We sell floor-care products under our own brands and have them made under contract.
We want a robot vacuum cleaner that sweeps, sucks and damp-wipes the floors of flats with pets.

1. Volume: 100,000 a year. Factory cost with battery, without dock: at most 55 US dollars.
2. Rigid body at most 370 mm across; it runs under furniture with a 95 mm gap. Mass at most 2.6 kg, empty.
3. Suction 2,500 Pa. At most 60 W at full suction, and 1.5 hours per charge in normal cleaning.
4. At least 400 ml of dust and 250 ml of water, both emptied without tools. No dripping when parked or turned upside down.
5. At least 0.2 m/s, and over 15 mm door sills with dust and water aboard.
6. Sweeps to within 30 mm of an inside corner. Owners shouldn't have to cut hair out of it every week.
7. Notices furniture at the latest on touching it, and stops at stairs.
8. Our dock stays. Its two sprung contacts rise to 12 mm above the floor, 68 mm apart, 117 mm ahead of the robot's turning centre; the robot's right one is positive. Dock and remote signal by infrared, from any direction.
9. Our adapter stays: 19 V, 0.6 A, 5.5 x 2.1 mm plug, pin positive. Full charge within 8 hours.
10. IEC 60335-2-2 for the appliance, IEC 62133 for the battery.
11. Colour and graphics of the top change between our brands without new moulds.
12. The owner can change battery and wearing parts with one screwdriver.

The maker is a general appliance factory with assembly lines, presses, moulding, painting and a board line. Suppliers nearby do die casting, turning, powder metal, springs, rubber, foam, extrusion, motors and packs.

# The design

**A high sill and a low sofa**

Two needs pull against each other. A sill wants large wheels and a sofa wants a flat body. I aim for a height in the low 80s, so that a rug under the sofa doesn't wedge the robot in a 95 mm gap, and I draw for an 18 mm sill to have something over the 15 asked.

The body is a disc of 330 mm with its two driven wheels on the centre line, so it turns on the spot. The wheels are 66 mm across. With 1.3 mm of play and a 1.8 mm arch above them they reach 69.1 mm, and the top's underside is at 70.1. Wheels of 68 mm would foul a top at 74.

Loaded, the robot weighs 2.3 + 0.2 + 0.3 = 2.8 kg. If the wheels carry all of it, each bears 13.7 N. Turning a wheel up over an 18 mm edge takes 13.7 N x √(33² − 15²) mm = 0.40 N m. A size 370 brushed motor stalls at 0.016 N m; through 63.6 to 1 at 70% that gives 0.71 N m at the wheel. Rated torque is 0.11 N m, so a sill is a matter of seconds. At 5,000 rpm the same ratio gives 0.27 m/s. Two gear stages would need about 8 to 1 each, and a 96-tooth last gear of module 0.8 would be 77 mm across, larger than the wheel. I use three.

Torque isn't grip. The edge meets the tyre 63 degrees from the bottom, where friction alone can't hold. The TPU tread therefore has 24 grooves, 5.2 mm wide and 1.3 deep, right across, so that a block hooks over the edge.

Fixed axles would leave the wheels hanging once the nose is up. Each wheel sits instead on an arm 55 mm long that drops 26 degrees, or 24 mm. The motor lies on the pivot and swings with its gears. The arm spring (0.7 mm wire, 33 coils, 7 mm outside) has a rate of 0.29 N/mm; stretched by 38.5 mm it pulls 11.2 N, which is 11.2 x 30 / 55 = 6.1 N at the wheel. Traction adds 0.6 of itself, 2 N at rated torque. That stays below the wheel's share of about 10 N, so the arm rests on its upper stop in normal running.

Everything else underneath has to ride up too. The nose has a 45 degree ramp, the suction sole one of 25 and the tank one of 30. The bumper's skids end 17.6 mm above the floor. They clear the 15 mm asked, but an 18 mm sill met askew can touch them first.

**Hair, dust and air**

A driven roller in the mouth would pick up more from carpet, but it winds up hair and needs another motor and gearbox. With pets in the flat and 55 dollars to spend, I take a plain mouth with a soft lip behind it, and two side brushes. The opening is 12.7 x 75.7 mm, so 8 l/s enter at 8.3 m/s. The brushes reach 80.5 mm from their axes and leave a 27 mm lane in the middle, which the mouth covers. Each turns at 149 rpm through 32.2 to 1. Both gearboxes start with the same 10-tooth steel pinion, four per robot. Behind it, acetal runs against nylon at every mesh.

The bin stands between the wheel arms and lifts out under the lid. A rear drawer would put dust and water in one place, and the owner would handle a wet tank to empty dust. Air passes a flap, a mesh and a pleated filter, then a bought 40 W blower rated at 2,500 Pa, and leaves through foam and four slots. Bars with 4.4 mm gaps keep fingers off the impeller while the bin is out.

**Water that stays put**

A gravity drip goes on dripping in the dock. I seal the tank with slit valves that open at 2 kPa, and a small air pump presses the water out. The pump never meets water. The tank is 28 mm deep inside, a head of 0.27 kPa, so the valves hold with the robot level or upside down. The tank hooks in at its front, swings up and latches; the cloth is held by hook tape.

**Touch, sight and the dock**

The front half of the wall is a bumper with 4 mm of travel, two leaf springs and two switches. Four infrared eyes look through a dark window. Six floor sensors guard against stairs. While the caster trails, the front pair is 18.5 mm ahead of its roller, so stopping from 0.27 m/s needs 0.27² / (2 x 0.0185) = 2 m/s², before any delay. A laser turret would add height and cost. A clear lens on the nose, with a 45 degree cone inside, turns dock and remote signals from all round down to one receiver, and its cap ends at 82 mm.

The belly is 10 mm above the floor, which puts the charging pads at 9.6, within reach of the dock's contacts. A step-down charger gives 0.51 A at up to 16.8 V, or 8.6 W from an 11.4 W adapter.

**Making and opening it**

At 100,000 a year nearly every rigid plastic piece is injection moulded. The chassis is one ABS moulding with the bin well, wheel wells and battery bay in it; that makes a costly tool but saves joints and screws. Chassis, battery door and brush gearboxes are flame-retardant grades, since they lie against the pack and the brush motors. The wheel arms are nylon without flame retardant, which the safety tests have to confirm. The top's colour sits on two flat 1.5 mm polycarbonate panels, die-cut and painted, so a new brand needs new paint only.

Gearboxes, arms, blower, top and bumper are built aside. The chassis takes brush drives, arms and their housings, then nozzle, blower, pump and boards. The top goes on with seven screws from below, then the bumper with its strip and six more. Battery, caster, brushes and tank follow from below. Leads of touch key, beacon and wall sensor have service loops, so they can be plugged in while those parts are held away. The arms' leads have slack for the swing.

For the owner, a brush has one cross-head screw, and the battery door and the mouth two each. The caster pulls out by hand.

**Held against the list**

- Cost: not costed; parts, moulding and assembly have to be summed against the 55 dollars before release. Brushed motors, the shared pinion, the plain mouth and the missing turret serve it.
- Size: met, 331 mm over the window's raised band and 82 high. Mass: 2.3 kg by estimate, to be weighed.
- Suction: not shown. The blower is rated at just the 2,500 Pa asked, at 14.4 V, so leaks or a lower pack voltage leave less at the mouth. It needs a higher rating, to be tested there within the 60 W. Power: 3.8 A x 14.4 V = 55 W by budget. A full pack at 16.8 V would make it 64 W at the same current, so the controller holds the blower to its 14.4 V speed; to be measured.
- Running time: 37.4 Wh / 25 W = 1.5 h, with no margin and an estimated draw. The pack needs cells of more capacity, to be tested. At 60 W it's 37 minutes.
- Dust: missed. The bin has about 105 cm² x 45 mm = 470 ml gross. But 400 ml stand 38 mm deep, and the inlet begins 22 mm above the bin's floor, so only about 235 ml lie clear of it. The bin needs more floor and a higher inlet; the room has to be found beside the mouth and toward the wheel wells, since the tank lies beside the blower. Water: about 290 ml by estimate, to be confirmed by filling. Both empty without tools.
- Dripping: to be tested. The valves' rating covers the water's head, level and upside down, but pressure left from a run adds to it, and trapped air that warms by 6 degrees gains 2 kPa. A vent in the tank's cover, a water-repellent membrane over a 2 mm hole, therefore bleeds this off. At 2 kPa it passes 20 ml a minute, a tenth of what the pump supplies. Upside down it lies under water and passes no air, so the test must include turning the robot over straight after a run. Stood on its left edge, a full tank puts 2.0 kPa on the air valve, right at its limit, so that valve has to move toward the middle.
- Speed: met, 0.27 m/s. Sill: torque suffices, grip to be tested.
- Corner: met. The corner is 233.3 mm from the centre and the bristles reach 210.6, so 23 mm stay unswept. Hair: to be tested.
- Furniture: met from ahead; missed in reverse, where nothing trips the bumper. The controller therefore reverses only along the track just driven or out of the dock, in front of which the manual asks for clear floor. That doesn't mend the miss: the rear needs a touch switch of its own, or the buyer has to waive it, which is still to be asked. Straight from the side the robot can't run into anything: its rim closes in at 0.27 m/s x cos 90° = 0, and a turn on the spot keeps the rim in its own circle. Grazing hits just ahead of that are to be tested. Stairs: to be tested. In reverse the wheel-drop switches alone would come too late, since a full tank tips the tail over before they trip. The rear pair of floor sensors therefore looks down between wheels and tank, 66 mm behind the axle. With tank and bin full the robot's mass lies 7 mm behind it, which leaves 59 mm; stopping from 0.27 m/s at 2 m/s² takes 18 mm, before any delay. The cloth leaves the floor sooner, 95 mm behind the axle, so a full tank first sinks the tail until the underside rests on the edge. Whether the robot then stops and drives off forward belongs to the test.
- Dock contacts: met in place, height and polarity, but they slide across the 5 mm eyes of the front floor sensors on the way in; to be tested. Adapter: plug and voltage met; 8.6 W of charging and 2.0 W of logic leave 0.8 W of its 11.4 W for losses, to be measured. If that's too little, the charging current must come down. Infrared reception: to be tested. Charging: 2.6 / 0.51 = 5.1 h plus the taper, and longer with cells of more capacity or less current; to be tested against 8.
- Standards: to be tested.
- Brand change: met. Owner's repairs: met for battery, brushes, filter, cloth and caster. The lip comes out with the mouth, but the foam gasket behind the mouth has to be peeled off through the empty bin well first, and renewed. Missed for the tyres, since the wheels come off only with the robot opened. Wheel, arm, spring and housing must unscrew from below as a unit with its own plug, which takes new wheel wells.

The plain mouth will be weaker on carpet. A full tank, 0.3 kg at 115 mm behind the axle, outweighs the robot's own lead of about 9 mm, so the tail settles on the cloth and the caster goes light until water is used. I accept that because it presses the cloth down.

**Bin and wheel wells still to be redrawn**

None of the changes named in the list is in the model that follows yet. They hold up its release, above all the larger bin with its higher inlet, and the wheel units that unscrew from below, since both change the chassis's wells.

design.py (build123d, millimetres) builds the pieces and their assembly, and ends with product, the parts list, where each made piece names the folder of its shop programs. Its other words: bodies: what moves as one, the first standing still; joins: how the copies of a body hold; joints: a tree, each at 0 in the pose drawn; stops: copies that meet at the end of a range; couples: gears, screws, belts and cables; followers: pushed along until they touch; rolls: how it runs on the floor; springs: their two ends; cables: drawn only; order: each copy with the way it comes from, and how far; show: about six seconds of the product at work; along: threaded on before the wire is fixed; bends: pressed aside as the other moves; yearly: how many are made in a year; spec: the ratings, loads, sizes and flows of such a product; drives: what moves each axis; tools: tool points with their payload. Part 1 of 4:

FILE: design.py
"""Round robot vacuum cleaner with two side brushes, a suction mouth and a mop. x points forward, y to its left, z up."""

import math
from functools import cache

from build123d import *


ADD, CUT, KEEP = Mode.ADD, Mode.SUBTRACT, Mode.INTERSECT
SIDES = (1, -1)  # left, right
DRAFT, RIB_DRAFT = 1.0, 0.5
PRESS, PIN_PRESS, LIGHT_PRESS, RUN = 0.08, 0.04, 0.02, 0.2  # interference and running play on a diameter in mouldings; a knurl stands 0.1 prouder
FAR = 200  # beyond the body

# Screws for plastics: thread -> pilot hole, clearance hole, boss
TINY, SMALL, MEDIUM, LARGE = 2.0, 2.2, 2.6, 2.9
PILOT = {TINY: 1.6, SMALL: 1.75, MEDIUM: 2.05, LARGE: 2.3}
CLEAR = {SMALL: 2.4, MEDIUM: 2.9, LARGE: 3.2}
BOSS = {SMALL: 4.4, MEDIUM: 5.4, LARGE: 6.0}
SUNK_HEAD = 5  # of the countersunk 2.6 screws that lie flush in the underside

# Body
HEIGHT, BODY_R, WALL = 82, 165, 2.0
TOP_Z, SHOULDER_Z, SEAM_Z, BAND_Z, BELLY_Z = 74, 70, 28.5, 19.5, 10
SHOULDER_R, RIM_OUT_R, RIM_IN_R, BAND_R, BELLY_R = 161.5, 156.3, 147, 163, 152
PANEL_R, PANEL_T = 142, 1.5
TABLE_Z, GROOVE_Z, LEDGE_R = TOP_Z - PANEL_T, 69.3, 152
SHELL_T = 2.4
UNDER_Z, UNDER_GROOVE = TABLE_Z - SHELL_T, GROOVE_Z - SHELL_T
REAR_END_X, BUMPER_END_X, END_SLANT = -6.5, 0, 22  # the gaps at the bumper's ends slant forward as they run in
END_ROUND, REVEAL_H, REVEAL_W = 0.6, 0.8, 1.2  # the blend at the gaps, and the shadow groove under the white wall
SKIRT_R, SKIRT_END_X = 154, 46
FLOOR_T = 3
FLOOR_Z = BELLY_Z + FLOOR_T
NOSE_R, NOSE_CHAMFER = 154, 6  # the chassis behind the bumper, set back by its travel
RAMP_X = 140  # foot of the 45 degree ramp that lifts the nose onto a sill of 18
LIP_R, LIP_OUT_R, LIP_Z = 160.8, 162.2, 30.5  # the chassis's lip inside the white wall
VENT_A, VENT_W, VENT_H, VENT_Z, VENT_PITCH, VENTS = 158, 25, 3, 36.5, 7.5, 4
JACK_A, JACK_W, JACK_H, JACK_DEPTH = -118.6, 15.4, 14, 15
TOP_SCREWS = [(108, 52), (108, -52), (-48, 126), (-48, -126)]
ROOF_SCREWS = [(-100, 90), (-100, -90), (-134, 0)]
TOWER_Z, TOWER_D, TOWER_BORE, TOWER_SEAT = 52.5, 9.6, 6.4, 2.5

# Lid and deck
LID_X, LID_R, LID_FRONT, LID_HALF, LID_BORDER = -7.5, 102, 79, 71, 7.7
LID_GAP, LID_FRONT_GAP = 0.7, 1.3
LID_UNDER_Z, LID_OPEN, LID_PUSH = 70.2, 100, 0.45  # it opens past upright; pushed past shut, it sinks 1.5 at the latch and lets go
DECK_Z = 68
HINGE_X, HINGE_Y, HINGE_Z, HINGE_W, HINGE_PIN = 93, 62, 65.5, 10, 2.5
NECK_IN_R, NECK_OUT_R, EYE_R, FOOT_T, FOOT_SCREWS = 16.2, 20.2, 3, 4, (58, 68)
LATCH_X, LATCH_W, LATCH_L, LATCH_H, STRIKE_D, STRIKE_Z, STRIKE_L = -102, 7, 10, 14, 2.6, 62.5, 6
LID_RESTS = [(-78, 64), (20, 90)]

# Bumper, window and beacon
TRAVEL, BUMPER_T, STRIP_Z, STRIP_R = 4, 2.2, 19, 155
SKIDS, SKID_H, SKID_SLOPE = [(27, 32), (76, 83)], 1.4, 35
COLUMN_R, COLUMN_ANGLES = 159.6, (22, 62, 86)
STRIP_SEAT_D, STRIP_SEAT_Z = 4.6, STRIP_Z + 1.2  # the strip's screw heads are sunk, so that a sill passes under them
GUIDE_AT, GUIDE_D, PRONG_R, PRONG_A = (30, 155.6), 3, 156, 42
GUIDE_PLAY, PRONG_PLAY = 0.7, 0.7  # the bumper floats this far to each side, and upward
HOOK_T, CATCH_R = 1.8, 149.2  # the lip that hooks behind the top housing's rib
WINDOW_Z, WINDOW_H, WINDOW_A, WINDOW_SUNK, WINDOW_PROUD = 44.8, 28, 81.6, 0.8, 0.5
BAND_H, BAND_A, BAND_PROUD, WINDOW_EDGE = 21, 78, 1.2, 0.45
PORT_A, PORT_Z, PORT_W, PORT_H = 54.6, 40.5, 9, 10
EYES, EYE_W, EYE_H, EYE_Z, EYE_PITCH = (-29, -11, 11, 29), 17, 8, 52, 10  # behind the window; the pitch is from lamp to receiver
SHADE_L, SHADE_FIN, SHADE_BORE, SHADE_WEB, SHADE_RIM, SHADE_PARTING = 6, 17, 6, 3, 1.7, -1
BEACON_X, BEACON_D, COLLAR_Z, CAP_T, NOTCH_R, SPIGOT_D = 150, 20, 75, 1.8, 15.4, 14
BEACON_BOARD_Z, BEACON_SCREW_Y, CONE_R = 63.4, 12.5, 4.6
LEAF_X, LEAF_T, LEAF_Z, LEAF_H, LEAF_R, LEAF_ROOT, LEAF_LEG, LEAF_FREE = 134, 0.3, 35, 7, 2.4, (4, 19, 21), 43, 9
LEAF_PEG, LEAF_SCREW, LEAF_TAB = (128, 7.5), (128, 15), 125.2
SWITCH_L, SWITCH_W, SWITCH_H, SWITCH_HOLES = 12.8, 6.5, 5.8, [(-5, 3.25), (-5, -3.25)]  # subminiature microswitch
LEVER_AT, LEVER_L, LONG_LEVER_L, LEVER_FREE = (0.6, -5.4), 13, 16, 17
BUMP_SWITCH_AT, DROP_SWITCH_AT = (140.3, 53.7), (58.2, 98)

# Wheel modules. An arm's own z runs outward from the motor's face.
WHEEL_R, WHEEL_W, TRACK, DROP = 33, 16, 249, 26
ARM_Y, ARM_SPLIT, ARM_W, CASE_T = 99, 8, 14.6, 1.6
STAGES = [(0.5, 10, 46, 0.4), (0.6, 13, 49, 0.3), (0.8, 12, 44, 0.3)]  # module, pinion, wheel, profile shift
BACKLASH, GEAR_PIN, PINION_L = 0.08, 2, 4  # backlash in modules, on each gear
SHAFT_D, SHAFT_FLAT = 2, 1.5  # a can motor's D-cut shaft
SPANS = [m * (a + b) / 2 for m, a, b, _ in STAGES]
SECOND_X, FIRST_X, PIVOT_X = SPANS[2], SPANS[2] + SPANS[1], sum(SPANS)
WHEEL_RATIO = math.prod(b / a for _, a, b, _ in STAGES)
LOW_LAYER, HIGH_LAYER = (2.6, 7.8), (8.2, 12.4)
ARM_LOBES = [(0, 20.4), (SECOND_X, 17.5), (FIRST_X, 14.3), (PIVOT_X, 14.3)]
ARM_SCREWS, ARM_EAR_T = [(36, 17.2), (36, -17.2), (-23.6, 0)], 2.4
ARM_SPIGOT, ARM_FLOAT = 3.6, 0.3  # case and cover shrink and swell unlike; their holes may lie this far apart
SLEEVE_D, TRUNNION_D, TRUNNION_L = 27.6, 8, 3
LUG_R, LUG_W, LUG_T, LUG_EYE, FINGER_R, FINGER_W, FINGER_AHEAD = 30, 7, 2.5, 2, 27.5, 2.6, 4.5
SPRING_D, SPRING_WIRE, SPRING_COILS, SPRING_FREE, SPRING_L = 7, 0.7, 33, 35, 73.5  # inside the hooks; soft enough that the arm stays on its stop while the wheel pulls
AXLE_D, AXLE_PLAY, JOURNAL_D, AXLE_HEX, AXLE_SHOULDER, AXLE_END, BUSH_D, BUSH_L = 6, 0.04, 4, 5, 21, 28, 9, 8
RIM_R, TREAD_DEPTH, TREAD_BLOCKS, TREAD_GROOVE_A = 29.5, 1.3, 24, 9
WHEEL_MID = TRACK / 2 - ARM_Y
WELL_REAR, WELL_STEP, WELL_FRONT, WELL_IN, WELL_MID, WELL_OUT, WELL_T = -35.5, 40.5, 70.2, 98.4, 114.2, 134.5, 1.8
WELL_ROOF_Z, ARCH_R, SLOT_FRONT = WHEEL_R + ARM_LOBES[0][1] + 0.05, 34.3, 52
WELL_SCREWS, EAR_W, EAR_T, CHEEK_GAP = [(-43.5, 108), (78.5, 113), (34, 90)], 9, 3, 5.8
WHEEL_MOTOR_D, WHEEL_MOTOR_L, WHEEL_MOTOR_HOLES = 24.4, 30.8, 17  # size 370

# Side brushes
BRUSH_AT, BRUSH_R, BRUSH_ANGLES, BRUSH_Z, TUFT_W = (90, 94), 80.5, (77.5, -2.5), 6.6, 18
BRUSH_STAGES = [(0.5, 10, 60, 0.4), (0.5, 11, 59, 0.3)]
BRUSH_SPAN = BRUSH_STAGES[0][0] * (BRUSH_STAGES[0][1] + BRUSH_STAGES[0][2]) / 2
BRUSH_RATIO = math.prod(b / a for _, a, b, _ in BRUSH_STAGES)
BOX_A, BOX_R, BOX_Z, BOX_SPLIT, BOX_TOP, BOX_EAR_Z = 80, 17.6, 17, 24, 28.4, 22
BOX_SCREWS = [(BRUSH_SPAN / 2, 19.6), (BRUSH_SPAN / 2, -19.6), (38.5, 0)]
BOX_SPIGOT, BOX_FLOAT = 4.7, 0.3  # the idler's pin locates the cover; the spigots have this play and only clock it
SPINDLE_D, SPINDLE_HEX, NECK_Z, NECK_HOLE, HUB_D, HUB_Z, HUB_KEY_Z, HUB_TOP = 7, 5.5, 11, 15, 12, 4.2, 7, 9.6
SAUCER_R, SAUCER_TOP, SLEEVE_R, TUFT_D, TUFT_ROOT = 13.5, 9.2, 24, 3.2, 17
BRUSH_MOTOR_D, BRUSH_MOTOR_L, BRUSH_MOTOR_HOLES = 32, 19.5, 25  # size 500

# Caster
CASTER_X, TRAIL, ROLLER_R, ROLLER_W, ROLLER_PIN = 122, 6, 10, 14, 3
FORK_D, FORK_Z, FORK_TOP, STEM_D, SOCKET_Z, SOCKET_LEAD = 36, 21.3, 26, 5, 38, 0.3
RING_BORE, RING_CORD, GROOVE_D, GROOVE_W = 4, 1, 4, 1.6  # O-ring 4 x 1

# Bin and air path
BIN_REAR, BIN_FRONT, BIN_HALF, BIN_TOP, BIN_T, BIN_GAP = -74, 8, 82, 62, 1.6, 0.4
BIN_RIM, BIN_SEAL_T, CLASP_X, CLASP_W, CLASP_T, DENT_Y, LEDGE_Z, LEDGE_W = 60, 3, -27, 20, 1.6, 78.6, 46, 13
BIN_CORNERS, BIN_WELL_Z, BIN_LIFT = (22, 10), 65.7, 70
BIN_FLANGE_H, BIN_SPINE_X, BIN_BEAM_H, BIN_RIB_H, BIN_RIB_Y, BIN_RIB_T = 5, -62, 12, 8, 44, 1.1
SCOOP_NEAR, SCOOP_FAR, SCOOP_W = 7, 24, 28  # measured from the handle's pins
INLET_Z, INLET_W, INLET_H, OUTLET_D, PORT_LEAD, GASKET_T, GASKET_W, GASKET_GAP = 44, 52, 14, 30, 1, 4, 3, 3
FLAP_X, FLAP_Z, FLAP_L, FLAP_W, FLAP_T, KNUCKLE_D, KNUCKLE_L = 3.4, 56, 22, 58, 1.2, 4.2, 5.5
FILTER_X, FILTER_T, MESH_T, SLOT_W, FILTER_W, FILTER_H, FILTER_SEAL_W = -68.8, 9, 2.6, 76, 72, 43, 3.5
HANDLE_X, HANDLE_Z, HANDLE_W, HANDLE_L, HANDLE_BAR = -28, 66.2, 96, 30, 4
MOUTH_FRONT, MOUTH_HALF, NOZZLE_TOP, NOZZLE_T, SOLE_Z, NOZZLE_SCREW = 27, 40, 55, 1.8, 7.6, (20, 47)
NOZZLE_X = BIN_FRONT + GASKET_GAP - 0.3
BLADE_X, BLADE_T, BLADE_W = 7.5, 1.2, 96
FAN_X, FAN_Z, SCROLL_R, SCROLL_W, IMPELLER_D, FAN_MOTOR_D, FAN_MOTOR_L = BIN_REAR - GASKET_GAP, 39, 25.5, 18, 44, 24, 18
GUARD_BARS, GUARD_PITCH, GUARD_T, GUARD_PROUD = 4, 5.4, 1, 1  # across the blower's inlet
FAN_SCREW, MOUNT_T, MOUNT_Z, SPIGOT, SPOUT = (-103, 21), 2.5, 35, 5.2, (-95, -81, 44, 60)
SPOUT_SEAL_W, SPOUT_SEAL_T, SPOUT_GAP = 1.6, 3, 1.1
DUCT_Y, DUCT_TOP, DUCT_T, DUCT_SPREAD, DUCT_GAP, JAMB_R = 38, 63, 1.5, 9, 0.3, 154
DUCT_SCREWS, MUFFLER_W, MUFFLER_T = [(-104, 53), (-126, 58)], 33, 8

# Water tank: the rear of the dark band, between its two seams
TANK_HALF = 116
TANK_FRONT, TANK_Z, TANK_RIM_Z, TANK_T, TANK_GAP = -78, 3.7, 33, 1.6, 0.6
TANK_NOTCH, POCKET_NOTCH = (-122.5, 30), (-117.1, 30)  # round the blower; the latch hangs between the two
TANK_TOP = TANK_RIM_Z + TANK_T
ROOF_UNDER = TANK_TOP + 0.8
ROOF_Z = ROOF_UNDER + SHELL_T
TANK_RAMP, TANK_LIP_Z, TANK_LIP_W = 30, 1.5, 1.2  # the ramp lifts the tail over a sill, and its lip shields the cloth's edge
TANK_LUG_Y, TANK_LUG_W, TANK_LUG_L, TANK_PLAY, TANK_SWING = 72, 12, 4, 0.1, 14  # the front hooks onto two lugs, then the tail swings up
TANK_LATCH_X, TANK_LATCH_W, TANK_LATCH_T, TANK_BARB, TANK_BARB_W = -118.7, 32, 1.7, 1.8, 5
TANK_PIPS, TANK_PEG_X = [(-84, 104), (-84, -104), (-148, 0)], ROOF_SCREWS[2][0]
FILL_AT, FILL_D, TETHER_L, TETHER_D, TAB_H, DOME_Z = (-108, -66), 14, 20, 3, 9, 46
AIR_AT, AIR_SEAL_D, AIR_SEAL_T, AIR_SEAT_Z = (-88, 86), 15, 3, TANK_TOP + 2
DRIPS, VALVE_D, VALVE_RIM_D, VALVE_RIM_T = [(-118, 54), (-118, -54)], 5, 7, 0.6
MEMBRANE_AT, MEMBRANE_D, MEMBRANE_T, MEMBRANE_BORE = (-130, 40), 8, 0.3, 2  # the tank's vent, in the gap under the roof
HOOK_TAPES, TAPE_W, TAPE_L, TAPE_T = [(-103.5, 62), (-103.5, -62), (-131.5, 0)], 12, 60, 2  # hook and loop together, sunk in the tank
CLOTH_T = 4  # the floor squeezes it by 0.3 against the tank, and a filled tank rocks the tail onto it
PUMP_AT, PUMP_D, PUMP_L = (-60, 108), 16, 32

# Battery, boards and sensors
BAY_X, BAY_L, BAY_W, BAY_Z, PACK = 72, 40, 72, 51.6, (38, 70, 38)
DOOR_LAP, DOOR_T, DOOR_SCREW_Y = 4, 2, 59
NOOK_L, NOOK_Y, NOOK_Z, PLUG_HOLE = 32, 52, 36, (17, 7)  # beside the pack, for its plug and the loop of its lead
BOARD_T = 1.6
MAIN_BOARD, MAIN_Z, MAIN_SCREWS, MAIN_PEG = (26, 106, -44, 44), 56.5, [(41, 28), (41, -28), (102, -28)], (102, 28)
BAR_R, BAR_A, BAR_Z, BAR_SCREW = (125.5, 150), 36, 48, (124, 46)
TOUCH_BOARD, TOUCH_Z, TOUCH_SCREW, KEY_X = (96, 119, -20, 20), 64, (113, 16), 105
CLIFFS, CLIFF_L, CLIFF_W, CLIFF_Z, CLIFF_LEDGE = [(134.5, 30), (58, 127), (-66, 125)], 16, 8, 18, 12  # the front pair looks down 18 ahead of the caster's roller, the rear pair between wheels and tank
PAD_AT, PAD_L, PAD_W, PAD_T, PAD_TAB, PAD_FOLD = (117, 34), 12, 14, 0.4, 4, 3
ROCKER_AT, ROCKER_Z, ROCKER_HOLE = (-60, -102), 16, (13, 19)  # snap-in rocker, cut-out 19 x 13
# Sockets along the main board's edges, and at these bearings on the sensor board's inner edge
SIDE_SOCKETS = {"jack": (31, -1), "pump": (31, 1), "rear cliff": (41.3, 1), "power switch": (41.3, -1), "battery": (76.5, -1), "wheel": (54.6, 1, -1), "drop switch": (64.7, 1, -1), "brush": (100, 1, -1)}
FRONT_SOCKETS, FAN_SOCKET_Y = {"pads": -19, "sensors": 0, "touch": 18}, -15
CLIFF_SOCKET_A, BEACON_SOCKET_A, END_SOCKET_R = 14.5, 8, {"cliff": 133, "wall": 143}


# ---------------------------------------------------------------- sketches and features


def polar(r, angle):
    return r * math.cos(math.radians(angle)), r * math.sin(math.radians(angle))


def lean(height, draft=DRAFT):
    """How far a drafted wall moves over that height."""
    return height * math.tan(math.radians(draft))


def wall_r(z):
    """The white wall's outer radius at a height."""
    return BODY_R - (BODY_R - SHOULDER_R) * (z - SEAM_Z) / (SHOULDER_Z - SEAM_Z)


def pair(*points):
    """Each point on the left and on the right."""
    return [(x, side * y) for x, y in points for side in SIDES]


def outline(points, r=0):
    """A polygon with corners of radius r; a third number gives a corner its own radius."""
    corners = [p[:2] for p in points]
    area = sum(a[0] * b[1] - b[0] * a[1] for a, b in zip(corners, corners[1:] + corners[:1]))
    with BuildSketch() as sketch:
        Polygon(*(corners if area > 0 else corners[::-1]), align=None)
        for point in points:
            if radius := point[2] if len(point) > 2 else r:
                fillet(sketch.vertices().sort_by_distance((*point[:2], 0))[0], radius)
    return sketch.sketch


def box(x0, x1, y0, y1, r=0):
    return outline([(x0, y0), (x1, y0), (x1, y1), (x0, y1)], r)


def centred(length, width, r=0, at=(0, 0)):
    return box(at[0] - length / 2, at[0] + length / 2, at[1] - width / 2, at[1] + width / 2, r)


def discs(points, d):
    with BuildSketch() as sketch:
        with Locations(*points):
            Circle(d / 2)
    return sketch.sketch


def disc(d, at=(0, 0)):
    return discs([at], d)


def bar(a, b, width):
    """A round-ended bar between two centres."""
    with BuildSketch() as sketch:
        SlotCenterPoint(((a[0] + b[0]) / 2, (a[1] + b[1]) / 2), b, width)
    return sketch.sketch


def hexagon(across_flats, angle=0):
    with BuildSketch() as sketch:
        RegularPolygon(across_flats / 2, 6, major_radius=False, rotation=angle)
    return sketch.sketch


def sector(r0, r1, a0, a1):
    with BuildSketch() as sketch:
        with BuildLine():
            ThreePointArc(polar(r1, a0), polar(r1, (a0 + a1) / 2), polar(r1, a1))
            Line(polar(r1, a1), polar(r0, a1))
            ThreePointArc(polar(r0, a1), polar(r0, (a0 + a1) / 2), polar(r0, a0))
            Line(polar(r0, a0), polar(r1, a0))
        make_face()
    return sketch.sketch


def merged(*shapes, less=(), within=None, r=0):
    """Sketches joined, cut and clipped; r rounds every corner that is left."""
    with BuildSketch() as sketch:
        for shape in shapes:
            add(shape)
        for shape in less:
            add(shape, mode=CUT)
        if within:
            add(within, mode=KEEP)
        if r:
            fillet(corners_of(sketch), r)
    return sketch.sketch


def corners_of(shape):
    """The vertices at which an outline has a kink."""
    def ways(vertex):
        at = Vector(vertex)
        return [e % end for e in shape.edges() for end in (0, 1) if (e @ end - at).length < 1e-5]
    return [v for v in shape.vertices() if len(w := ways(v)) == 2 and abs(w[0].dot(w[1])) < 0.9995]


def grown(shape, by):
    with BuildSketch() as sketch:
        add(shape)
        offset(amount=by, kind=Kind.INTERSECTION)
    return sketch.sketch


def both(shape):
    """A sketch on the left and its mirror image on the right."""
    return merged(shape, shape.mirror(Plane.XZ))


def turned(shape, angle, at=(0, 0)):
    return Pos(*at) * Rot(0, 0, angle) * shape


def around(shape, count):
    return merged(*(turned(shape, k * 360 / count) for k in range(count)))


def across(y=0):
    """The plane through y whose sketches are drawn in x and z; its normal points to -y."""
    return Plane.XZ.offset(-y)


def facing(angle):
    """The upright plane through the axis that looks outward at that bearing; sketches are drawn sideways and in z."""
    return Plane((0, 0, 0), (*polar(1, angle + 90), 0), (*polar(1, angle), 0))


def drawn(shape, z0, z1, draft=0, on=Plane.XY):
    """The solid that a sketch sweeps from z0 to z1, narrowing by the draft on its way."""
    with BuildPart() as tool:
        extrude([f if f.normal_at().Z > 0 else -f for f in shape.faces()], abs(z1 - z0), taper=draft)
    return on.location * Pos(0, 0, z0) * (tool.part if z1 > z0 else tool.part.mirror(Plane.XY))


def prism(shape, z0, z1, draft=0, mode=ADD, on=Plane.XY):
    add(drawn(shape, z0, z1, draft, on), mode=mode)


def post(shape, root, tip, draft=RIB_DRAFT, mode=ADD):
    """A boss, rib or core pin that has the sketch's size at its tip and thickens toward its root."""
    prism(grown(shape, lean(abs(tip - root), draft)), root, tip, draft, mode)


def holes(points, d, z0, z1, on=Plane.XY):
    prism(discs(points, d), z0, z1, mode=CUT, on=on)


def spun(profile, a0=0, a1=360, at=(0, 0)):
    """The solid that a profile of (radius, z) sweeps about an upright axis."""
    section = Plane.XZ * outline(profile)
    with BuildPart() as tool:
        revolve(section, Axis.Z, a1 - a0)
    return turned(tool.part, a0, at)


def lathe(profile, a0=0, a1=360, at=(0, 0), mode=ADD):
    add(spun(profile, a0, a1, at), mode=mode)


def chamfered_rod(d, z0, z1, edge):
    lathe([(0, z0), (d / 2 - edge, z0), (d / 2, z0 + edge), (d / 2, z1 - edge), (d / 2 - edge, z1), (0, z1)])


def lead_ins(points, d, z, way=-1, size=0.3):
    """Chamfers the mouths of holes that run from z in that direction."""
    prism(discs(points, d + 2 * size), z, z + way * size, 45, CUT)


def screw_holes(points, screw, mouth, floor):
    d = PILOT[screw] + lean(abs(floor - mouth), RIB_DRAFT)
    prism(discs(points, d), mouth, floor, RIB_DRAFT, CUT)
    lead_ins(points, d, mouth, 1 if floor > mouth else -1, 0.2)


def sunk_holes(points, face, back):
    """Countersunk holes that run up from a face of the underside."""
    holes(points, CLEAR[MEDIUM], face, back)
    lead_ins(points, CLEAR[MEDIUM], face, 1, (SUNK_HEAD - CLEAR[MEDIUM]) / 2)


def tip_r(module, count, shift):
    return module * (count / 2 + 1 + shift)


def teeth(module, count, shift, phase=0, backlash=BACKLASH):
    """An involute gear of 20 degrees with a tooth at the phase angle."""
    pressure = math.radians(20)
    involute = lambda a: math.tan(a) - a
    base, tip, root = module * count / 2 * math.cos(pressure), tip_r(module, count, shift), module * (count / 2 - 1.25 + shift)
    half = lambda r: math.degrees((math.pi / 2 + 2 * shift * math.tan(pressure) - backlash) / count + involute(pressure) - involute(math.acos(min(base / r, 1))))
    foot = base if base > root + 0.05 else root
    radii, pitch = (foot, foot + 0.45 * (tip - foot), tip), 360 / count
    edges = []
    for k in range(count):
        a = phase + k * pitch
        edges += [Edge.make_three_point_arc(*(polar(r, a + way * half(r)) for r in radii)) for way in SIDES]
        edges += [Edge.make_line(polar(root, a + way * half(foot)), polar(foot, a + way * half(foot))) for way in SIDES if foot > root]
        edges.append(Edge.make_three_point_arc(polar(tip, a - half(tip)), polar(tip, a), polar(tip, a + half(tip))))
        edges.append(Edge.make_three_point_arc(polar(root, a + half(foot)), polar(root, a + pitch / 2), polar(root, a + pitch - half(foot))))
    return Face(Wire(edges))


def pinion_of(stage, toward=180, backlash=BACKLASH):
    module, count, _, shift = stage
    return teeth(module, count, shift, toward, backlash)


def wheel_of(stage, toward=0):
    """The stage's large gear, with a gap toward its pinion."""
    module, _, count, shift = stage
    return teeth(module, count, -shift, toward + 180 / count)


def core_out(stage, hub_d, face, depth, spokes=3):
    """Pockets between a gear's hub, spokes and rim."""
    module, _, count, shift = stage
    rim_d = module * (count - 2.5 - 2 * shift) - 3
    prism(merged(disc(rim_d), less=[disc(hub_d), around(box(0, rim_d, -0.6, 0.6), spokes)]), face, face + depth, mode=CUT)


# ---------------------------------------------------------------- plans that several pieces share


def lid_plan(gap=0, front_gap=0, r=1):
    front = LID_FRONT + front_gap
    return merged(disc(2 * (LID_R + gap), (LID_X, 0)), box(0, front, -LID_HALF - gap, LID_HALF + gap), less=[box(front, FAR, -FAR, FAR)], r=r)


def panel_plan(inset=0):
    """The copper panel's edge, with its bay round the beacon."""
    return merged(disc(2 * (PANEL_R - inset)), less=[disc(2 * (NOTCH_R + inset), (BEACON_X, 0))], r=22 - inset)


def bin_plan(by=0):
    rear, front = BIN_CORNERS
    left = [(BIN_FRONT, BIN_HALF - front), (BIN_FRONT - front, BIN_HALF), (BIN_REAR + rear, BIN_HALF), (BIN_REAR, BIN_HALF - rear)]
    return grown(outline(left + [(x, -y) for x, y in left[::-1]], 8), by)


def tub_plan(by=0):
    """The bin's own outline, with a dent at each end for the lid's clasp."""
    rear, front = BIN_CORNERS
    dent = [(CLASP_X + way * (CLASP_W / 2 + out), y, 5) for way, out, y in ((1, 8, BIN_HALF), (1, 2.5, DENT_Y), (-1, 2.5, DENT_Y), (-1, 8, BIN_HALF))]
    left = [(BIN_FRONT, BIN_HALF - front, 8), (BIN_FRONT - front, BIN_HALF, 8), *dent, (BIN_REAR + rear, BIN_HALF, 8), (BIN_REAR, BIN_HALF - rear, 8)]
    return grown(outline(left + [(x, -y, r) for x, y, r in left[::-1]]), by)


def tank_plan(by=0, notch=TANK_NOTCH):
    """The tank's straight sides, with the bay in which the blower stands; it is open to the front."""
    x, y = notch
    left = [(x, y, 6), (TANK_FRONT, y, 4), (TANK_FRONT, TANK_HALF, 6), (-FAR, TANK_HALF, 0)]
    return grown(outline(left + [(x, -y, r) for x, y, r in left[::-1]]), by)


def well_plan(by=0):
    """The room in which the left arm and wheel swing."""
    corners = [(WELL_REAR, WELL_IN), (WELL_FRONT, WELL_IN), (WELL_FRONT, WELL_MID), (WELL_STEP, WELL_MID, 3), (WELL_STEP, WELL_OUT), (WELL_REAR, WELL_OUT)]
    return grown(outline(corners, 1), by)


def door_plan(by=0):
    plate = centred(BAY_L + 2 * DOOR_LAP, BAY_W + 2 * DOOR_LAP, at=(BAY_X, 0))
    return grown(merged(plate, centred(NOOK_L + 6, 2 * NOOK_Y + 6, at=(BAY_X, 0)), bar((BAY_X, -DOOR_SCREW_Y), (BAY_X, DOOR_SCREW_Y), 11), r=2.2), by)


def nook_plan(by=0):
    return box(BAY_X - NOOK_L / 2 - by, BAY_X + NOOK_L / 2 + by, -NOOK_Y - by, 4 - BAY_W / 2, 1 + by)


def cliff_plans(by=0):
    return both(merged(*(turned(centred(CLIFF_W + 2 * by, CLIFF_L + 2 * by, 1 + by), math.degrees(math.atan2(y, x)), (x, y)) for x, y in CLIFFS)))


def column_points():
    return pair(*(polar(COLUMN_R, a) for a in COLUMN_ANGLES))


def box_place(side):
    return Pos(BRUSH_AT[0], side * BRUSH_AT[1]) * Rot(0, 0, -side * BOX_A)


def arm_place(side):
    return Pos(0, side * ARM_Y, WHEEL_R) * Rot(-side * 90, 0, 0)


def eye_place(bearing):
    return Rot(0, 0, bearing) * Pos(wall_r(EYE_Z) - BUMPER_T, 0, EYE_Z) * facing(0).location


def point(place, *at):
    """A point of a placed piece in the robot's frame."""
    return tuple((place * Pos(*at)).position)


WALL_LEAN = math.degrees(math.atan2(BODY_R - SHOULDER_R, SHOULDER_Z - SEAM_Z))
JACK_Z = SEAM_Z + JACK_H / 2
PLUG_AT = (BAY_X - 5, 4.6 - NOOK_Y)
JACK_PLACE = Rot(0, 0, JACK_A) * Pos(wall_r(JACK_Z) - 0.1, 0, JACK_Z) * Rot(0, -WALL_LEAN, 0)
BOX_POSTS = [point(box_place(side), *at)[:2] for side in SIDES for at in BOX_SCREWS]
OUTER_WALL = [(BODY_R, SEAM_Z), (SHOULDER_R, SHOULDER_Z, 3), (RIM_OUT_R, TOP_Z, 3), (RIM_IN_R, TOP_Z, 0.8)]
DARK_BAND = [(BAND_R, BAND_Z, 3), (BODY_R, SEAM_Z)]


# ---------------------------------------------------------------- chassis


def beside_gap(x, way, root, tip):
    """All that lies ahead of (1) or behind (-1) the slanted end faces, which meet the rim at x at the root height."""
    ahead = lambda y: x + lean(BODY_R - y, END_SLANT)
    left = [(ahead(PANEL_R - 10), PANEL_R - 10), (ahead(FAR), FAR), (way * FAR, FAR)]
    return drawn(outline(left + [(u, -y) for u, y in left[::-1]]), root, tip, DRAFT)


def below_ramp(x):
    return drawn(outline([(x - BELLY_Z, 0), (FAR, 0), (FAR, FAR - x + BELLY_Z)]), -FAR, FAR, on=across())


@cache
def chassis_skin():
    """The chassis's outside as one solid: a full dish at the rear, set back behind the bumper."""
    with BuildPart() as skin:
        lathe([(0, BELLY_Z), (BELLY_R, BELLY_Z), *DARK_BAND, (0, SEAM_Z)], 80, 280)
        add(beside_gap(REAR_END_X, -1, SEAM_Z, 0), mode=KEEP)
        lathe([(0, BELLY_Z), (NOSE_R - NOSE_CHAMFER, BELLY_Z), (NOSE_R - 0.2, BELLY_Z + NOSE_CHAMFER), (NOSE_R, SEAM_Z), (0, SEAM_Z)], 180, 540, (-TRAVEL, 0))
        add(below_ramp(RAMP_X), mode=CUT)
    return skin.part


BOSS_HOLE = 9
FLOOR_RIBS = [  # ends and top
    *((((x, BIN_HALF + 1.6), (x, WELL_IN - 1)), 30) for x in (-25, -8)),
    (((20, WELL_OUT + 1), (20, 149.8)), 26), (((52, BAY_W / 2), (52, WELL_IN - 1)), 18),
    (((BAY_X + 20.8, 12), (CASTER_X - 16.5, 12)), 26),
]
TALL_BOSSES = [(pair(*WELL_SCREWS), FLOOR_Z, WHEEL_R), (DUCT_SCREWS, ROOF_Z, DUCT_TOP - DUCT_T)]


FINGER_WELL_Z = 24


def finger_well(by=0):
    """A hollow in the belly in which a thumb presses the tank's latch."""
    return box(POCKET_NOTCH[0] - 2, POCKET_NOTCH[0] + 16 + by, -9 - by, 9 + by, 1.5)


def tank_lugs(root=0):
    """Tongues of the floor that reach into the tank's pocket: two under its front, two under the barbs of its latch."""
    front, notch = TANK_FRONT + TANK_GAP, POCKET_NOTCH[0] + TANK_GAP
    hook = box(front - TANK_LUG_L, front + root, TANK_LUG_Y - TANK_LUG_W / 2, TANK_LUG_Y + TANK_LUG_W / 2)
    return both(merged(hook, box(TANK_LATCH_X + 0.3, notch + root, TANK_LATCH_W / 2 - TANK_BARB_W, TANK_LATCH_W / 2)))


def lug_windows():
    """Blades of the mould's core pass through the roof to form the tops of those tongues."""
    post(tank_lugs(0.1), ROOF_Z, FLOOR_Z, DRAFT, CUT)


def dome_plan(by=0):
    """The closed room in the roof for the tank's plug, its tab and its tether."""
    x, y = FILL_AT
    return merged(disc(FILL_D + 10 + 2 * by, FILL_AT), bar(FILL_AT, (x, y + TETHER_L), 10 + 2 * by), r=3)


@cache
def chassis_pockets():
    """All that the lower half of the mould cores out of the belly."""
    below = BELLY_Z - 1
    with BuildPart() as pockets:
        prism(tank_plan(TANK_GAP, POCKET_NOTCH), below, ROOF_UNDER, RIB_DRAFT)
        prism(tank_lugs(1), BELLY_Z, FLOOR_Z, mode=CUT)
        lug_windows()
        post(dome_plan(), ROOF_UNDER, DOME_Z, DRAFT)
        prism(disc(AIR_SEAL_D + 1, AIR_AT), ROOF_UNDER, AIR_SEAT_Z, 5)
        post(finger_well(), below, FINGER_WELL_Z, 3)
        post(nook_plan(), below, NOOK_Z)
        prism(cliff_plans(0.9), below, CLIFF_LEDGE)
        prism(door_plan(0.2), below, BELLY_Z + DOOR_T)
        post(centred(BAY_L - 1, BAY_W - 1, 2, (BAY_X, 0)), below, BAY_Z)
        post(disc(FORK_D + 3, (CASTER_X, 0)), below, FORK_TOP + 0.1, DRAFT)
        post(centred(19, 25, 2, ROCKER_AT), below, ROCKER_Z, 3)
        post(discs(TOP_SCREWS + ROOF_SCREWS, TOWER_BORE), below, TOWER_Z - TOWER_SEAT)
        post(discs(MAIN_SCREWS + [MAIN_PEG], 4), below, MAIN_Z - 9.5)
        post(discs(pair(BAR_SCREW), 4), below, BAR_Z - 9.5)
        post(discs(pair(FAN_SCREW), 4), below, FAN_Z - BOSS_HOLE - 1.5)
        for points, _, top in TALL_BOSSES:
            post(discs(points, 2.6), below, top - BOSS_HOLE - 1.5)
    return pockets.part


def prong_plan():
    x, y = polar(COLUMN_R, COLUMN_ANGLES[0])
    stop = box(x - 20, x - BOSS[SMALL] / 2 - TRAVEL, y - 3, y + 3)  # the bumper's front column lands on it
    prongs = [bar((GUIDE_AT[0], NOSE_R - 4.5), GUIDE_AT, 6), bar(polar(NOSE_R - 3.2, PRONG_A), polar(PRONG_R, PRONG_A), 5), stop]
    return both(merged(*prongs, less=[disc(2 * NOSE_R - 2, (-TRAVEL, 0))]))


@cache
def make_chassis():
    base = FLOOR_Z - 0.5
    inside = NOSE_R - FLOOR_T
    with BuildPart() as room:
        lathe([(0, FLOOR_Z), (BELLY_R - 1, FLOOR_Z, 3), (LIP_R - 0.2, BAND_Z + 1.8, 3), (LIP_R, LIP_Z + 1), (0, LIP_Z + 1)], 80, 280)
        add(beside_gap(REAR_END_X - FLOOR_T, -1, LIP_Z + 1, 0), mode=KEEP)
        lathe([(0, FLOOR_Z), (inside - 4.5, FLOOR_Z), (inside - 0.2, FLOOR_Z + 4.3), (inside, LIP_Z + 1), (0, LIP_Z + 1)], 180, 540, (-TRAVEL, 0))
        add(below_ramp(RAMP_X - 4), mode=CUT)
    with BuildPart() as fittings:  # those that stand on the sloping rim
        prism(tank_plan(TANK_GAP + WALL + 0.2, POCKET_NOTCH), base, ROOF_Z, RIB_DRAFT)
        prism(turned(both(box(148, LIP_R + 1, 4.8, 7)), JACK_A), base, JACK_Z + 4, RIB_DRAFT)
        post(both(box(-26, -24.4, WELL_OUT + 1, BODY_R)), base, SEAM_Z - 2)
        lathe([(0, base), (BELLY_R, base), (LIP_R + 0.8, BAND_Z + 1), (LIP_R + 0.8, SEAM_Z), (LIP_R + 0.4, ROOF_Z + 3), (0, ROOF_Z + 3)], mode=KEEP)
    with BuildPart() as ribs:
        for ends, top in FLOOR_RIBS:
            post(both(bar(*ends, 1.6)), base, top)
        lathe([(0, base), (NOSE_R - NOSE_CHAMFER + 1, base), (NOSE_R - 1.5, BELLY_Z + NOSE_CHAMFER), (NOSE_R - 1.5, LIP_Z), (0, LIP_Z)], at=(-TRAVEL, 0), mode=KEEP)
    with BuildPart() as chassis:
        add(chassis_skin())
        lathe([(BODY_R - REVEAL_W, SEAM_Z - REVEAL_H), (BODY_R + 1, SEAM_Z - REVEAL_H), (BODY_R + 1, SEAM_Z), (BODY_R - REVEAL_W, SEAM_Z)], 80, 280, mode=CUT)
        lathe([(LIP_R - 1, SEAM_Z - 1), (LIP_OUT_R, SEAM_Z - 1), (LIP_OUT_R, LIP_Z - 0.4), (LIP_OUT_R - 0.4, LIP_Z), (LIP_R - 1, LIP_Z)], 94, 266)
        add(room.part, mode=CUT)
        add(fittings.part)
        add(JACK_PLACE * drawn(box(-4.1, 3, -10, 10), -JACK_H / 2 + 0.3, JACK_H), mode=CUT)
        # Wells for the bin and the wheels
        prism(bin_plan(BIN_GAP + WALL), base, BIN_WELL_Z, RIB_DRAFT)
        prism(bin_plan(BIN_GAP), BIN_WELL_Z, FLOOR_Z, DRAFT, CUT)
        prism(box(BIN_REAR - 3.1, BIN_REAR + 3, -26.5, 26.5), BIN_WELL_Z + 1, FLOOR_Z + 1.5, RIB_DRAFT, CUT)
        prism(box(BIN_FRONT - 3, NOZZLE_X + 1, -34, 34), BIN_WELL_Z + 1, INLET_Z - 13.5, RIB_DRAFT, CUT)
        post(both(well_plan(WELL_T)), base, WHEEL_R)
        prism(both(well_plan()), WHEEL_R, FLOOR_Z, RIB_DRAFT, CUT)
        prism(both(merged(well_plan(-0.25), less=[box(SLOT_FRONT, FAR, 0, FAR)])), BELLY_Z, FLOOR_Z + 0.1, mode=CUT)
        for side in SIDES:
            saddles(side)
        add(ribs.part)
        # Battery bay, caster well, switch recess and towers
        prism(door_plan(WALL), base, BELLY_Z + DOOR_T + WALL)
        post(centred(BAY_L + 2.6, BAY_W + 2.6, 3.8, (BAY_X, 0)), base, BAY_Z + 1.8)
        post(disc(FORK_D + 7, (CASTER_X, 0)), base, FORK_TOP + WALL + 0.1, DRAFT)
        post(centred(23, 29, 4, ROCKER_AT), base, ROCKER_Z + WALL, 3)
        post(discs(TOP_SCREWS, TOWER_D), base, TOWER_Z + 1.5)
        post(discs(ROOF_SCREWS, TOWER_D), ROOF_Z - 0.5, TOWER_Z + 1.5)
        post(dome_plan(WALL), ROOF_Z - 0.5, DOME_Z + WALL, DRAFT)
        post(finger_well(WALL), base, FINGER_WELL_Z + WALL, 3)
        post(nook_plan(1.8), base, NOOK_Z + WALL)
        prism(cliff_plans(2.4), base, FLOOR_Z + 1, 20)
        for points, top in ((MAIN_SCREWS + [MAIN_PEG], MAIN_Z), (pair(BAR_SCREW), BAR_Z)):
            post(discs(points, 7.2), base, top - 8)
            post(discs(points, BOSS[MEDIUM]), top - 8.5, top)
        post(discs(pair(FAN_SCREW), SPIGOT + 2.6), base, MOUNT_Z)
        post(discs(pair(FAN_SCREW), SPIGOT), MOUNT_Z, FAN_Z)
        screw_holes(pair(FAN_SCREW), MEDIUM, FAN_Z, FAN_Z - BOSS_HOLE)
        for points, root, top in TALL_BOSSES + [(BOX_POSTS, FLOOR_Z, BOX_EAR_Z)]:
            post(discs(points, BOSS[MEDIUM]), root - 0.5, top)
            screw_holes(points, MEDIUM, top, top - BOSS_HOLE)
        add(chassis_pockets(), mode=CUT)
        lug_windows()
        holes(TOP_SCREWS + ROOF_SCREWS, CLEAR[LARGE], TOWER_Z - TOWER_SEAT, TOWER_Z)
        prism(discs(TOP_SCREWS + ROOF_SCREWS, BOSS[LARGE] + 0.7), TOWER_Z + 1.5, TOWER_Z, 8, CUT)
        screw_holes(MAIN_SCREWS, MEDIUM, MAIN_Z, MAIN_Z - 8)
        screw_holes(pair(BAR_SCREW), MEDIUM, BAR_Z, BAR_Z - 8)
        prism(disc(2.6, MAIN_PEG), MAIN_Z, MAIN_Z + 2.5, 3)
        prism(disc(2.4, MAIN_PEG), MAIN_Z - 9.5, MAIN_Z - 4, DRAFT, CUT)
        # Bosses for nozzle, door, caster and leaf springs
        for points, mouth in ((pair(NOZZLE_SCREW), BELLY_Z), (pair((BAY_X, DOOR_SCREW_Y)), BELLY_Z + DOOR_T)):
            post(discs(points, BOSS[MEDIUM]), base + 0.2, mouth + 9)
            screw_holes(points, MEDIUM, mouth, mouth + 7.5)
        post(disc(STEM_D + 4.4, (CASTER_X, 0)), FORK_TOP + 1, SOCKET_Z)
        holes([(CASTER_X, 0)], STEM_D + RUN, FORK_TOP, SOCKET_Z)
        lead_ins([(CASTER_X, 0)], STEM_D + RUN, FORK_TOP + 0.1, 1, 0.5)
        lead_ins([(CASTER_X, 0)], STEM_D + RUN, SOCKET_Z, -1, SOCKET_LEAD)
        post(merged(discs(pair(LEAF_SCREW), BOSS[SMALL] + 0.4), discs(pair(LEAF_PEG), 3.6)), FORK_TOP + 1, LEAF_Z)
        screw_holes(pair(LEAF_SCREW), SMALL, LEAF_Z, LEAF_Z - 7)
        prism(discs(pair(LEAF_PEG), 1.9), LEAF_Z, LEAF_Z + 1.5)
        # On the roof: the pump's nipple, the sill under the blower's spout, and a bevel toward the lowest vent
        post(disc(3.4, AIR_AT), ROOF_Z - 0.5, ROOF_Z + 7)
        post(box(SPOUT[0] - SPOUT_GAP + 0.1, SPOUT[1] + SPOUT_GAP - 0.1, DUCT_Y, DUCT_Y + DUCT_T), ROOF_Z - 0.5, SPOUT[2] - SPOUT_GAP)
        lathe([(JAMB_R + 2, ROOF_Z), (LIP_OUT_R, ROOF_UNDER + 0.5), (LIP_OUT_R, ROOF_Z)], VENT_A - 5.5, VENT_A + 5.5, mode=CUT)
        # Seats and openings in the belly
        post(merged(cliff_plans(1.6), disc(PUMP_D + 3.4, PUMP_AT)), base, CLIFF_Z)
        post(cliff_plans(0.1), CLIFF_Z, CLIFF_LEDGE, mode=CUT)
        post(disc(PUMP_D + 0.1, PUMP_AT), CLIFF_Z, FLOOR_Z, mode=CUT)
        lead_ins([PUMP_AT], PUMP_D + 0.2, CLIFF_Z)
        pad_slots = [centred(1.4, PAD_TAB + 1, at=(PAD_AT[0] + way * (PAD_L / 2 + 0.7), PAD_AT[1])) for way in SIDES]
        prism(merged(both(merged(*pad_slots)), discs(pair(BRUSH_AT), NECK_HOLE), box(NOZZLE_X - 0.3, MOUTH_FRONT + 0.3, -MOUTH_HALF - 0.3, MOUTH_HALF + 0.3, 0.5)), BELLY_Z, FLOOR_Z, mode=CUT)
        prism(centred(*ROCKER_HOLE, at=ROCKER_AT), ROCKER_Z, ROCKER_Z + WALL, mode=CUT)
        holes([AIR_AT], 1.6, ROOF_UNDER, ROOF_Z + 7)
        prism(centred(*PLUG_HOLE, at=PLUG_AT), NOOK_Z, NOOK_Z + WALL, mode=CUT)
        # Prongs that guide and stop the bumper
        prism(prong_plan(), SEAM_Z - WALL, SEAM_Z)
        shoulders = both(merged(bar((GUIDE_AT[0], NOSE_R - 3.5), GUIDE_AT, GUIDE_D + 0.6), disc(3.4, polar(PRONG_R, PRONG_A))))
        post(shoulders, SEAM_Z - WALL, STRIP_Z + WALL + PRONG_PLAY, DRAFT)
        prism(discs(pair(GUIDE_AT), GUIDE_D), STRIP_Z + WALL + PRONG_PLAY, STRIP_Z)
        add(below_ramp(RAMP_X), mode=CUT)  # nothing stands proud of the ramp
    return chassis.part


def saddles(side):
    """The two half bearings in which an arm's sleeve and trunnion swing."""
    for d, y in ((SLEEVE_D, WELL_IN - WELL_T / 2), (TRUNNION_D, WELL_MID + WELL_T / 2)):
        holes([(PIVOT_X, WHEEL_R)], d + RUN, -WELL_T, WELL_T, across(side * y))


# ---------------------------------------------------------------- top housing, panel and lid


def gap_edges(skin):
    """The edges in which the rim ends at the two gaps; a blend on them runs on down the wall."""
    ends = [face for face in skin.faces().filter_by(GeomType.PLANE) if abs(face.normal_at().X) > 0.5 and abs(face.center().Y) > RIM_IN_R]
    return [edge for face in ends for edge in face.edges() if (edge @ 0.5).Z > SHOULDER_Z]


@cache
def housing_skin():
    """The top housing's outside as one solid: full wall at the rear, a ledge and two short skirts under the bumper."""
    with BuildPart() as skin:
        lathe([(RIM_IN_R - 3, SEAM_Z), *OUTER_WALL], 80, 280)
        add(beside_gap(REAR_END_X, -1, SEAM_Z, HEIGHT), mode=KEEP)
        fillet(gap_edges(skin), END_ROUND)
        lathe([(0, SEAM_Z), (SKIRT_R, SEAM_Z), (LEDGE_R, GROOVE_Z), (0, GROOVE_Z)], 180, 540)
        prism(panel_plan(0.2), GROOVE_Z, TABLE_Z, 5)
        prism(lid_plan(LID_GAP + 0.1, LID_FRONT_GAP + 0.1), TABLE_Z, DECK_Z, 2, CUT)
    return skin.part


def vent_plan():
    """The exhaust slots as seen from the rear, the way their slide draws."""
    x, y = polar(1, VENT_A)
    return merged(*(centred(-x * VENT_W, VENT_H, 1, (y * wall_r(z), z)) for z in (VENT_Z + k * VENT_PITCH for k in range(VENTS))))

@cache
def make_top_housing():
    inner_wall = [(BODY_R - SHELL_T, SEAM_Z), (wall_r(SHOULDER_Z - 1.3) - SHELL_T, SHOULDER_Z - 1.3, 1), (RIM_OUT_R - 0.8, TOP_Z - SHELL_T, 1), (RIM_IN_R + WALL, TOP_Z - SHELL_T), (RIM_IN_R + 1.7, UNDER_GROOVE)]
    lugs = both(merged(*(centred(7, 2.4, 0.5, (HINGE_X, HINGE_Y + way * (HINGE_W / 2 + 1.5))) for way in SIDES)))
    with BuildPart() as room:
        lathe([(0, SEAM_Z), *inner_wall, (0, UNDER_GROOVE)], 80, 280)
        add(beside_gap(REAR_END_X - SHELL_T, -1, SEAM_Z, HEIGHT), mode=KEEP)
        lathe([(0, SEAM_Z), (SKIRT_R - SHELL_T, SEAM_Z), (LEDGE_R - SHELL_T, UNDER_GROOVE), (0, UNDER_GROOVE)], 180, 540)
        prism(box(SKIRT_END_X, FAR, -FAR, FAR), SEAM_Z, UNDER_GROOVE, DRAFT)
        prism(panel_plan(SHELL_T), UNDER_GROOVE, UNDER_Z, 5)
        prism(lid_plan(LID_GAP + WALL, LID_FRONT_GAP + WALL, 3), UNDER_Z, DECK_Z - WALL, 2, CUT)
    with BuildPart() as housing:
        add(housing_skin())
        add(room.part, mode=CUT)
        for a0, a1 in ((12, 84), (-84, -12)):  # ribs for the bumper's lip
            lathe([(CATCH_R, GROOVE_Z), (CATCH_R + 1.8, GROOVE_Z), (CATCH_R + 1.7, TOP_Z - BUMPER_T), (CATCH_R, TOP_Z - BUMPER_T)], a0, a1)
        prism(merged(disc(SPIGOT_D + 2, (BEACON_X - TRAVEL / 2, 0)), box(BEACON_X - 6.4, FAR, -17, 17), r=1), UNDER_GROOVE, GROOVE_Z, mode=CUT)
        prism(vent_plan(), -BODY_R, -125, mode=CUT, on=facing(0))
        prism(turned(box(LIP_R - 3, BODY_R + 3, -JACK_W / 2 - 0.25, JACK_W / 2 + 0.25), JACK_A), SEAM_Z, SEAM_Z + JACK_H + 0.1, RIB_DRAFT, CUT)
        # Deck under the lid
        prism(merged(bin_plan(BIN_GAP + 0.4), centred(LATCH_W + 0.2, LATCH_L + 0.2, at=(LATCH_X, 0))), DECK_Z - WALL, DECK_Z, mode=CUT)
        prism(both(box(FOOT_SCREWS[0] - 7, HINGE_X - 8, HINGE_Y - HINGE_W / 2 - 0.8, HINGE_Y + HINGE_W / 2 + 0.8)), DECK_Z - WALL - 0.1, HINGE_Z + EYE_R + 0.05, mode=CUT)
        for x, y in LID_RESTS:
            prism(discs(pair((x, y)), 3.4), DECK_Z, LID_UNDER_Z - lean(HINGE_X - x + 1.6, LID_PUSH), 3)
        post(lugs, UNDER_Z + 0.5, HINGE_Z - 3.5)
        holes([(HINGE_X, HINGE_Z)], HINGE_PIN + RUN, -HINGE_Y - HINGE_W, HINGE_Y + HINGE_W, across())
        # Bosses
        post(discs(TOP_SCREWS + ROOF_SCREWS, BOSS[LARGE]), UNDER_Z + 0.2, TOWER_Z)
        screw_holes(TOP_SCREWS + ROOF_SCREWS, LARGE, TOWER_Z, UNDER_Z)
        post(discs(pair(TOUCH_SCREW), BOSS[SMALL]), UNDER_Z + 0.5, TOUCH_Z + BOARD_T)
        screw_holes(pair(TOUCH_SCREW), SMALL, TOUCH_Z + BOARD_T, UNDER_Z + 0.7)
    return housing.part


def top_panel_plan():
    return merged(panel_plan(), less=[lid_plan(LID_GAP, LID_FRONT_GAP)])


def lid_skin_plan():
    return lid_plan(-LID_BORDER, -LID_BORDER)


def sheet(plan, thickness):
    with BuildPart() as piece:
        extrude(plan, thickness, dir=(0, 0, 1))
    return piece.part


def make_top_panel():
    return sheet(top_panel_plan(), PANEL_T)


def make_lid_skin():
    return sheet(lid_skin_plan(), PANEL_T)


def hinge_screws():
    return pair(*((x, HINGE_Y) for x in FOOT_SCREWS))


def strike():
    """A flat arrowhead whose two barbs the latch's jaws grip."""
    r, root = STRIKE_D / 2, LID_UNDER_Z + 1
    half = [(r - 0.5, STRIKE_Z), (r + 0.4, STRIKE_Z + 1.2), (r, STRIKE_Z + 1.8), (r + 0.05, STRIKE_Z + 3.6), (r + 0.85, STRIKE_Z + STRIKE_L), (r + 0.9, root)]
    with BuildPart() as arrowhead:
        post(centred(STRIKE_D - 0.4, LATCH_L, at=(LATCH_X, 0)), root, STRIKE_Z, DRAFT)
        prism(outline(half + [(-y, z) for y, z in half[::-1]]), -FAR, 0, mode=KEEP, on=facing(0))
    return arrowhead.part


def make_lid():
    with BuildPart() as lid:
        prism(lid_plan(r=1.5), TABLE_Z, TOP_Z + 0.2)
        fillet(lid.faces().sort_by(Axis.Z)[-1].edges(), 0.8)
        prism(lid_plan(r=1.5), TABLE_Z, LID_UNDER_Z, 28)
        prism(lid_plan(0.2 - LID_BORDER, 0.2 - LID_BORDER), TABLE_Z, TOP_Z + 1, mode=CUT)
        # Hinge pad and bosses, and the latch's strike
        prism(merged(lid_plan(-LID_BORDER, -LID_BORDER), within=box(24, FAR, -FAR, FAR), r=1), LID_UNDER_Z, LID_UNDER_Z - 1, 30)
        post(discs(hinge_screws(), BOSS[SMALL]), LID_UNDER_Z, HINGE_Z)
        screw_holes(hinge_screws(), SMALL, HINGE_Z, TABLE_Z - 0.9)
        prism(centred(LATCH_W + 5, LATCH_L + 5, 2, (LATCH_X, 0)), LID_UNDER_Z, LID_UNDER_Z + 0.6, 20, CUT)
        add(strike())
    return lid.part


def make_hinge_arm():
    """A gooseneck that carries the lid clear of the panel's edge."""
    end = 180 + LID_OPEN
    leg = turned(box(0, NECK_OUT_R - 0.3, -EYE_R, 1), end)
    foot = box(FOOT_SCREWS[0] - HINGE_X - 3.5, -NECK_IN_R - 1, -FOOT_T, 0)
    with BuildPart() as arm:
        for way in SIDES:
            prism(merged(sector(NECK_IN_R, NECK_OUT_R, 180.5, end + 1.5), leg, foot, disc(2 * EYE_R + 0.2)), 0, way * HINGE_W / 2, RIB_DRAFT)
        holes([(0, 0)], HINGE_PIN - LIGHT_PRESS, -HINGE_W, HINGE_W)
        holes([(x - HINGE_X, 0) for x in FOOT_SCREWS], CLEAR[SMALL], -1, FOOT_T + 1, Plane.XZ)
    return arm.part


# ---------------------------------------------------------------- bumper


def wall_layer(inner, outer):
    """A layer of the leaning wall, measured outward from its face."""
    low, high = SEAM_Z + 1, SHOULDER_Z - 4
    return spun([(wall_r(low) + inner, low), (wall_r(low) + outer, low), (wall_r(high) + outer, high), (wall_r(high) + inner, high)], -89, 89)


def window_patch(height, angle, inner, outer):
    """A round-ended band of that layer; angle is the bearing of its end centres."""
    with BuildPart() as patch:
        prism(bar((polar(wall_r(WINDOW_Z), angle)[0], WINDOW_Z), (FAR, WINDOW_Z), height), -FAR, FAR, on=across())
        add(wall_layer(inner, outer), mode=KEEP)
    return patch.part


def port():
    """The wall sensor's square aperture; its rear side runs straight out to the left, the way the sensor looks."""
    inner, half = wall_r(PORT_Z) - BUMPER_T, PORT_W / 2
    plan = outline([(inner - 0.7, -half), (inner + 6, -half), (inner + 6, half + lean(6.7, 91 - PORT_A)), (inner - 0.7, half)])
    return drawn(turned(plan, PORT_A), PORT_Z - PORT_H / 2, PORT_Z + PORT_H / 2)


def eye_opening(bearing):
    """The opening for a shade's nose as seen from the front, the way its slide draws."""
    x, y = polar(1, bearing)
    middle = wall_r(EYE_Z) - (BUMPER_T + WINDOW_SUNK) / 2
    return centred(x * EYE_W + abs(y) * BUMPER_T + 0.4, EYE_H + 0.3, 1, (y * middle, EYE_Z))


@cache
def bumper_skin():
    """The bumper's outside as one solid, with the collar of the beacon."""
    with BuildPart() as skin:
        lathe([(RIM_IN_R - 0.1, SEAM_Z), *OUTER_WALL, (RIM_IN_R - 0.1, GROOVE_Z + 0.4)], -95, 95)
        add(beside_gap(BUMPER_END_X, 1, SEAM_Z, HEIGHT), mode=KEEP)
        fillet(gap_edges(skin), END_ROUND)
        r = BEACON_D / 2
        lathe([(0, SHOULDER_Z - 1), (r + 0.85, SHOULDER_Z - 1), (r + 0.75, TOP_Z), (r + 0.3, TOP_Z + 0.3, 0.5), (r + 0.2, COLLAR_Z, 0.3), (0, COLLAR_Z)], at=(BEACON_X, 0))
        blend = merged(sector(RIM_IN_R + 0.8, RIM_OUT_R - 2, -12, 12), disc(BEACON_D + 1.7, (BEACON_X, 0)), within=box(0, BEACON_X + 3, -FAR, FAR))
        with BuildSketch() as bulge:
            add(blend)
            fillet([v for v in corners_of(bulge) if abs(v.Y) < BEACON_D and v.X < BEACON_X], 16)
        prism(bulge.sketch, TOP_Z - BUMPER_T, TOP_Z)
    return skin.part
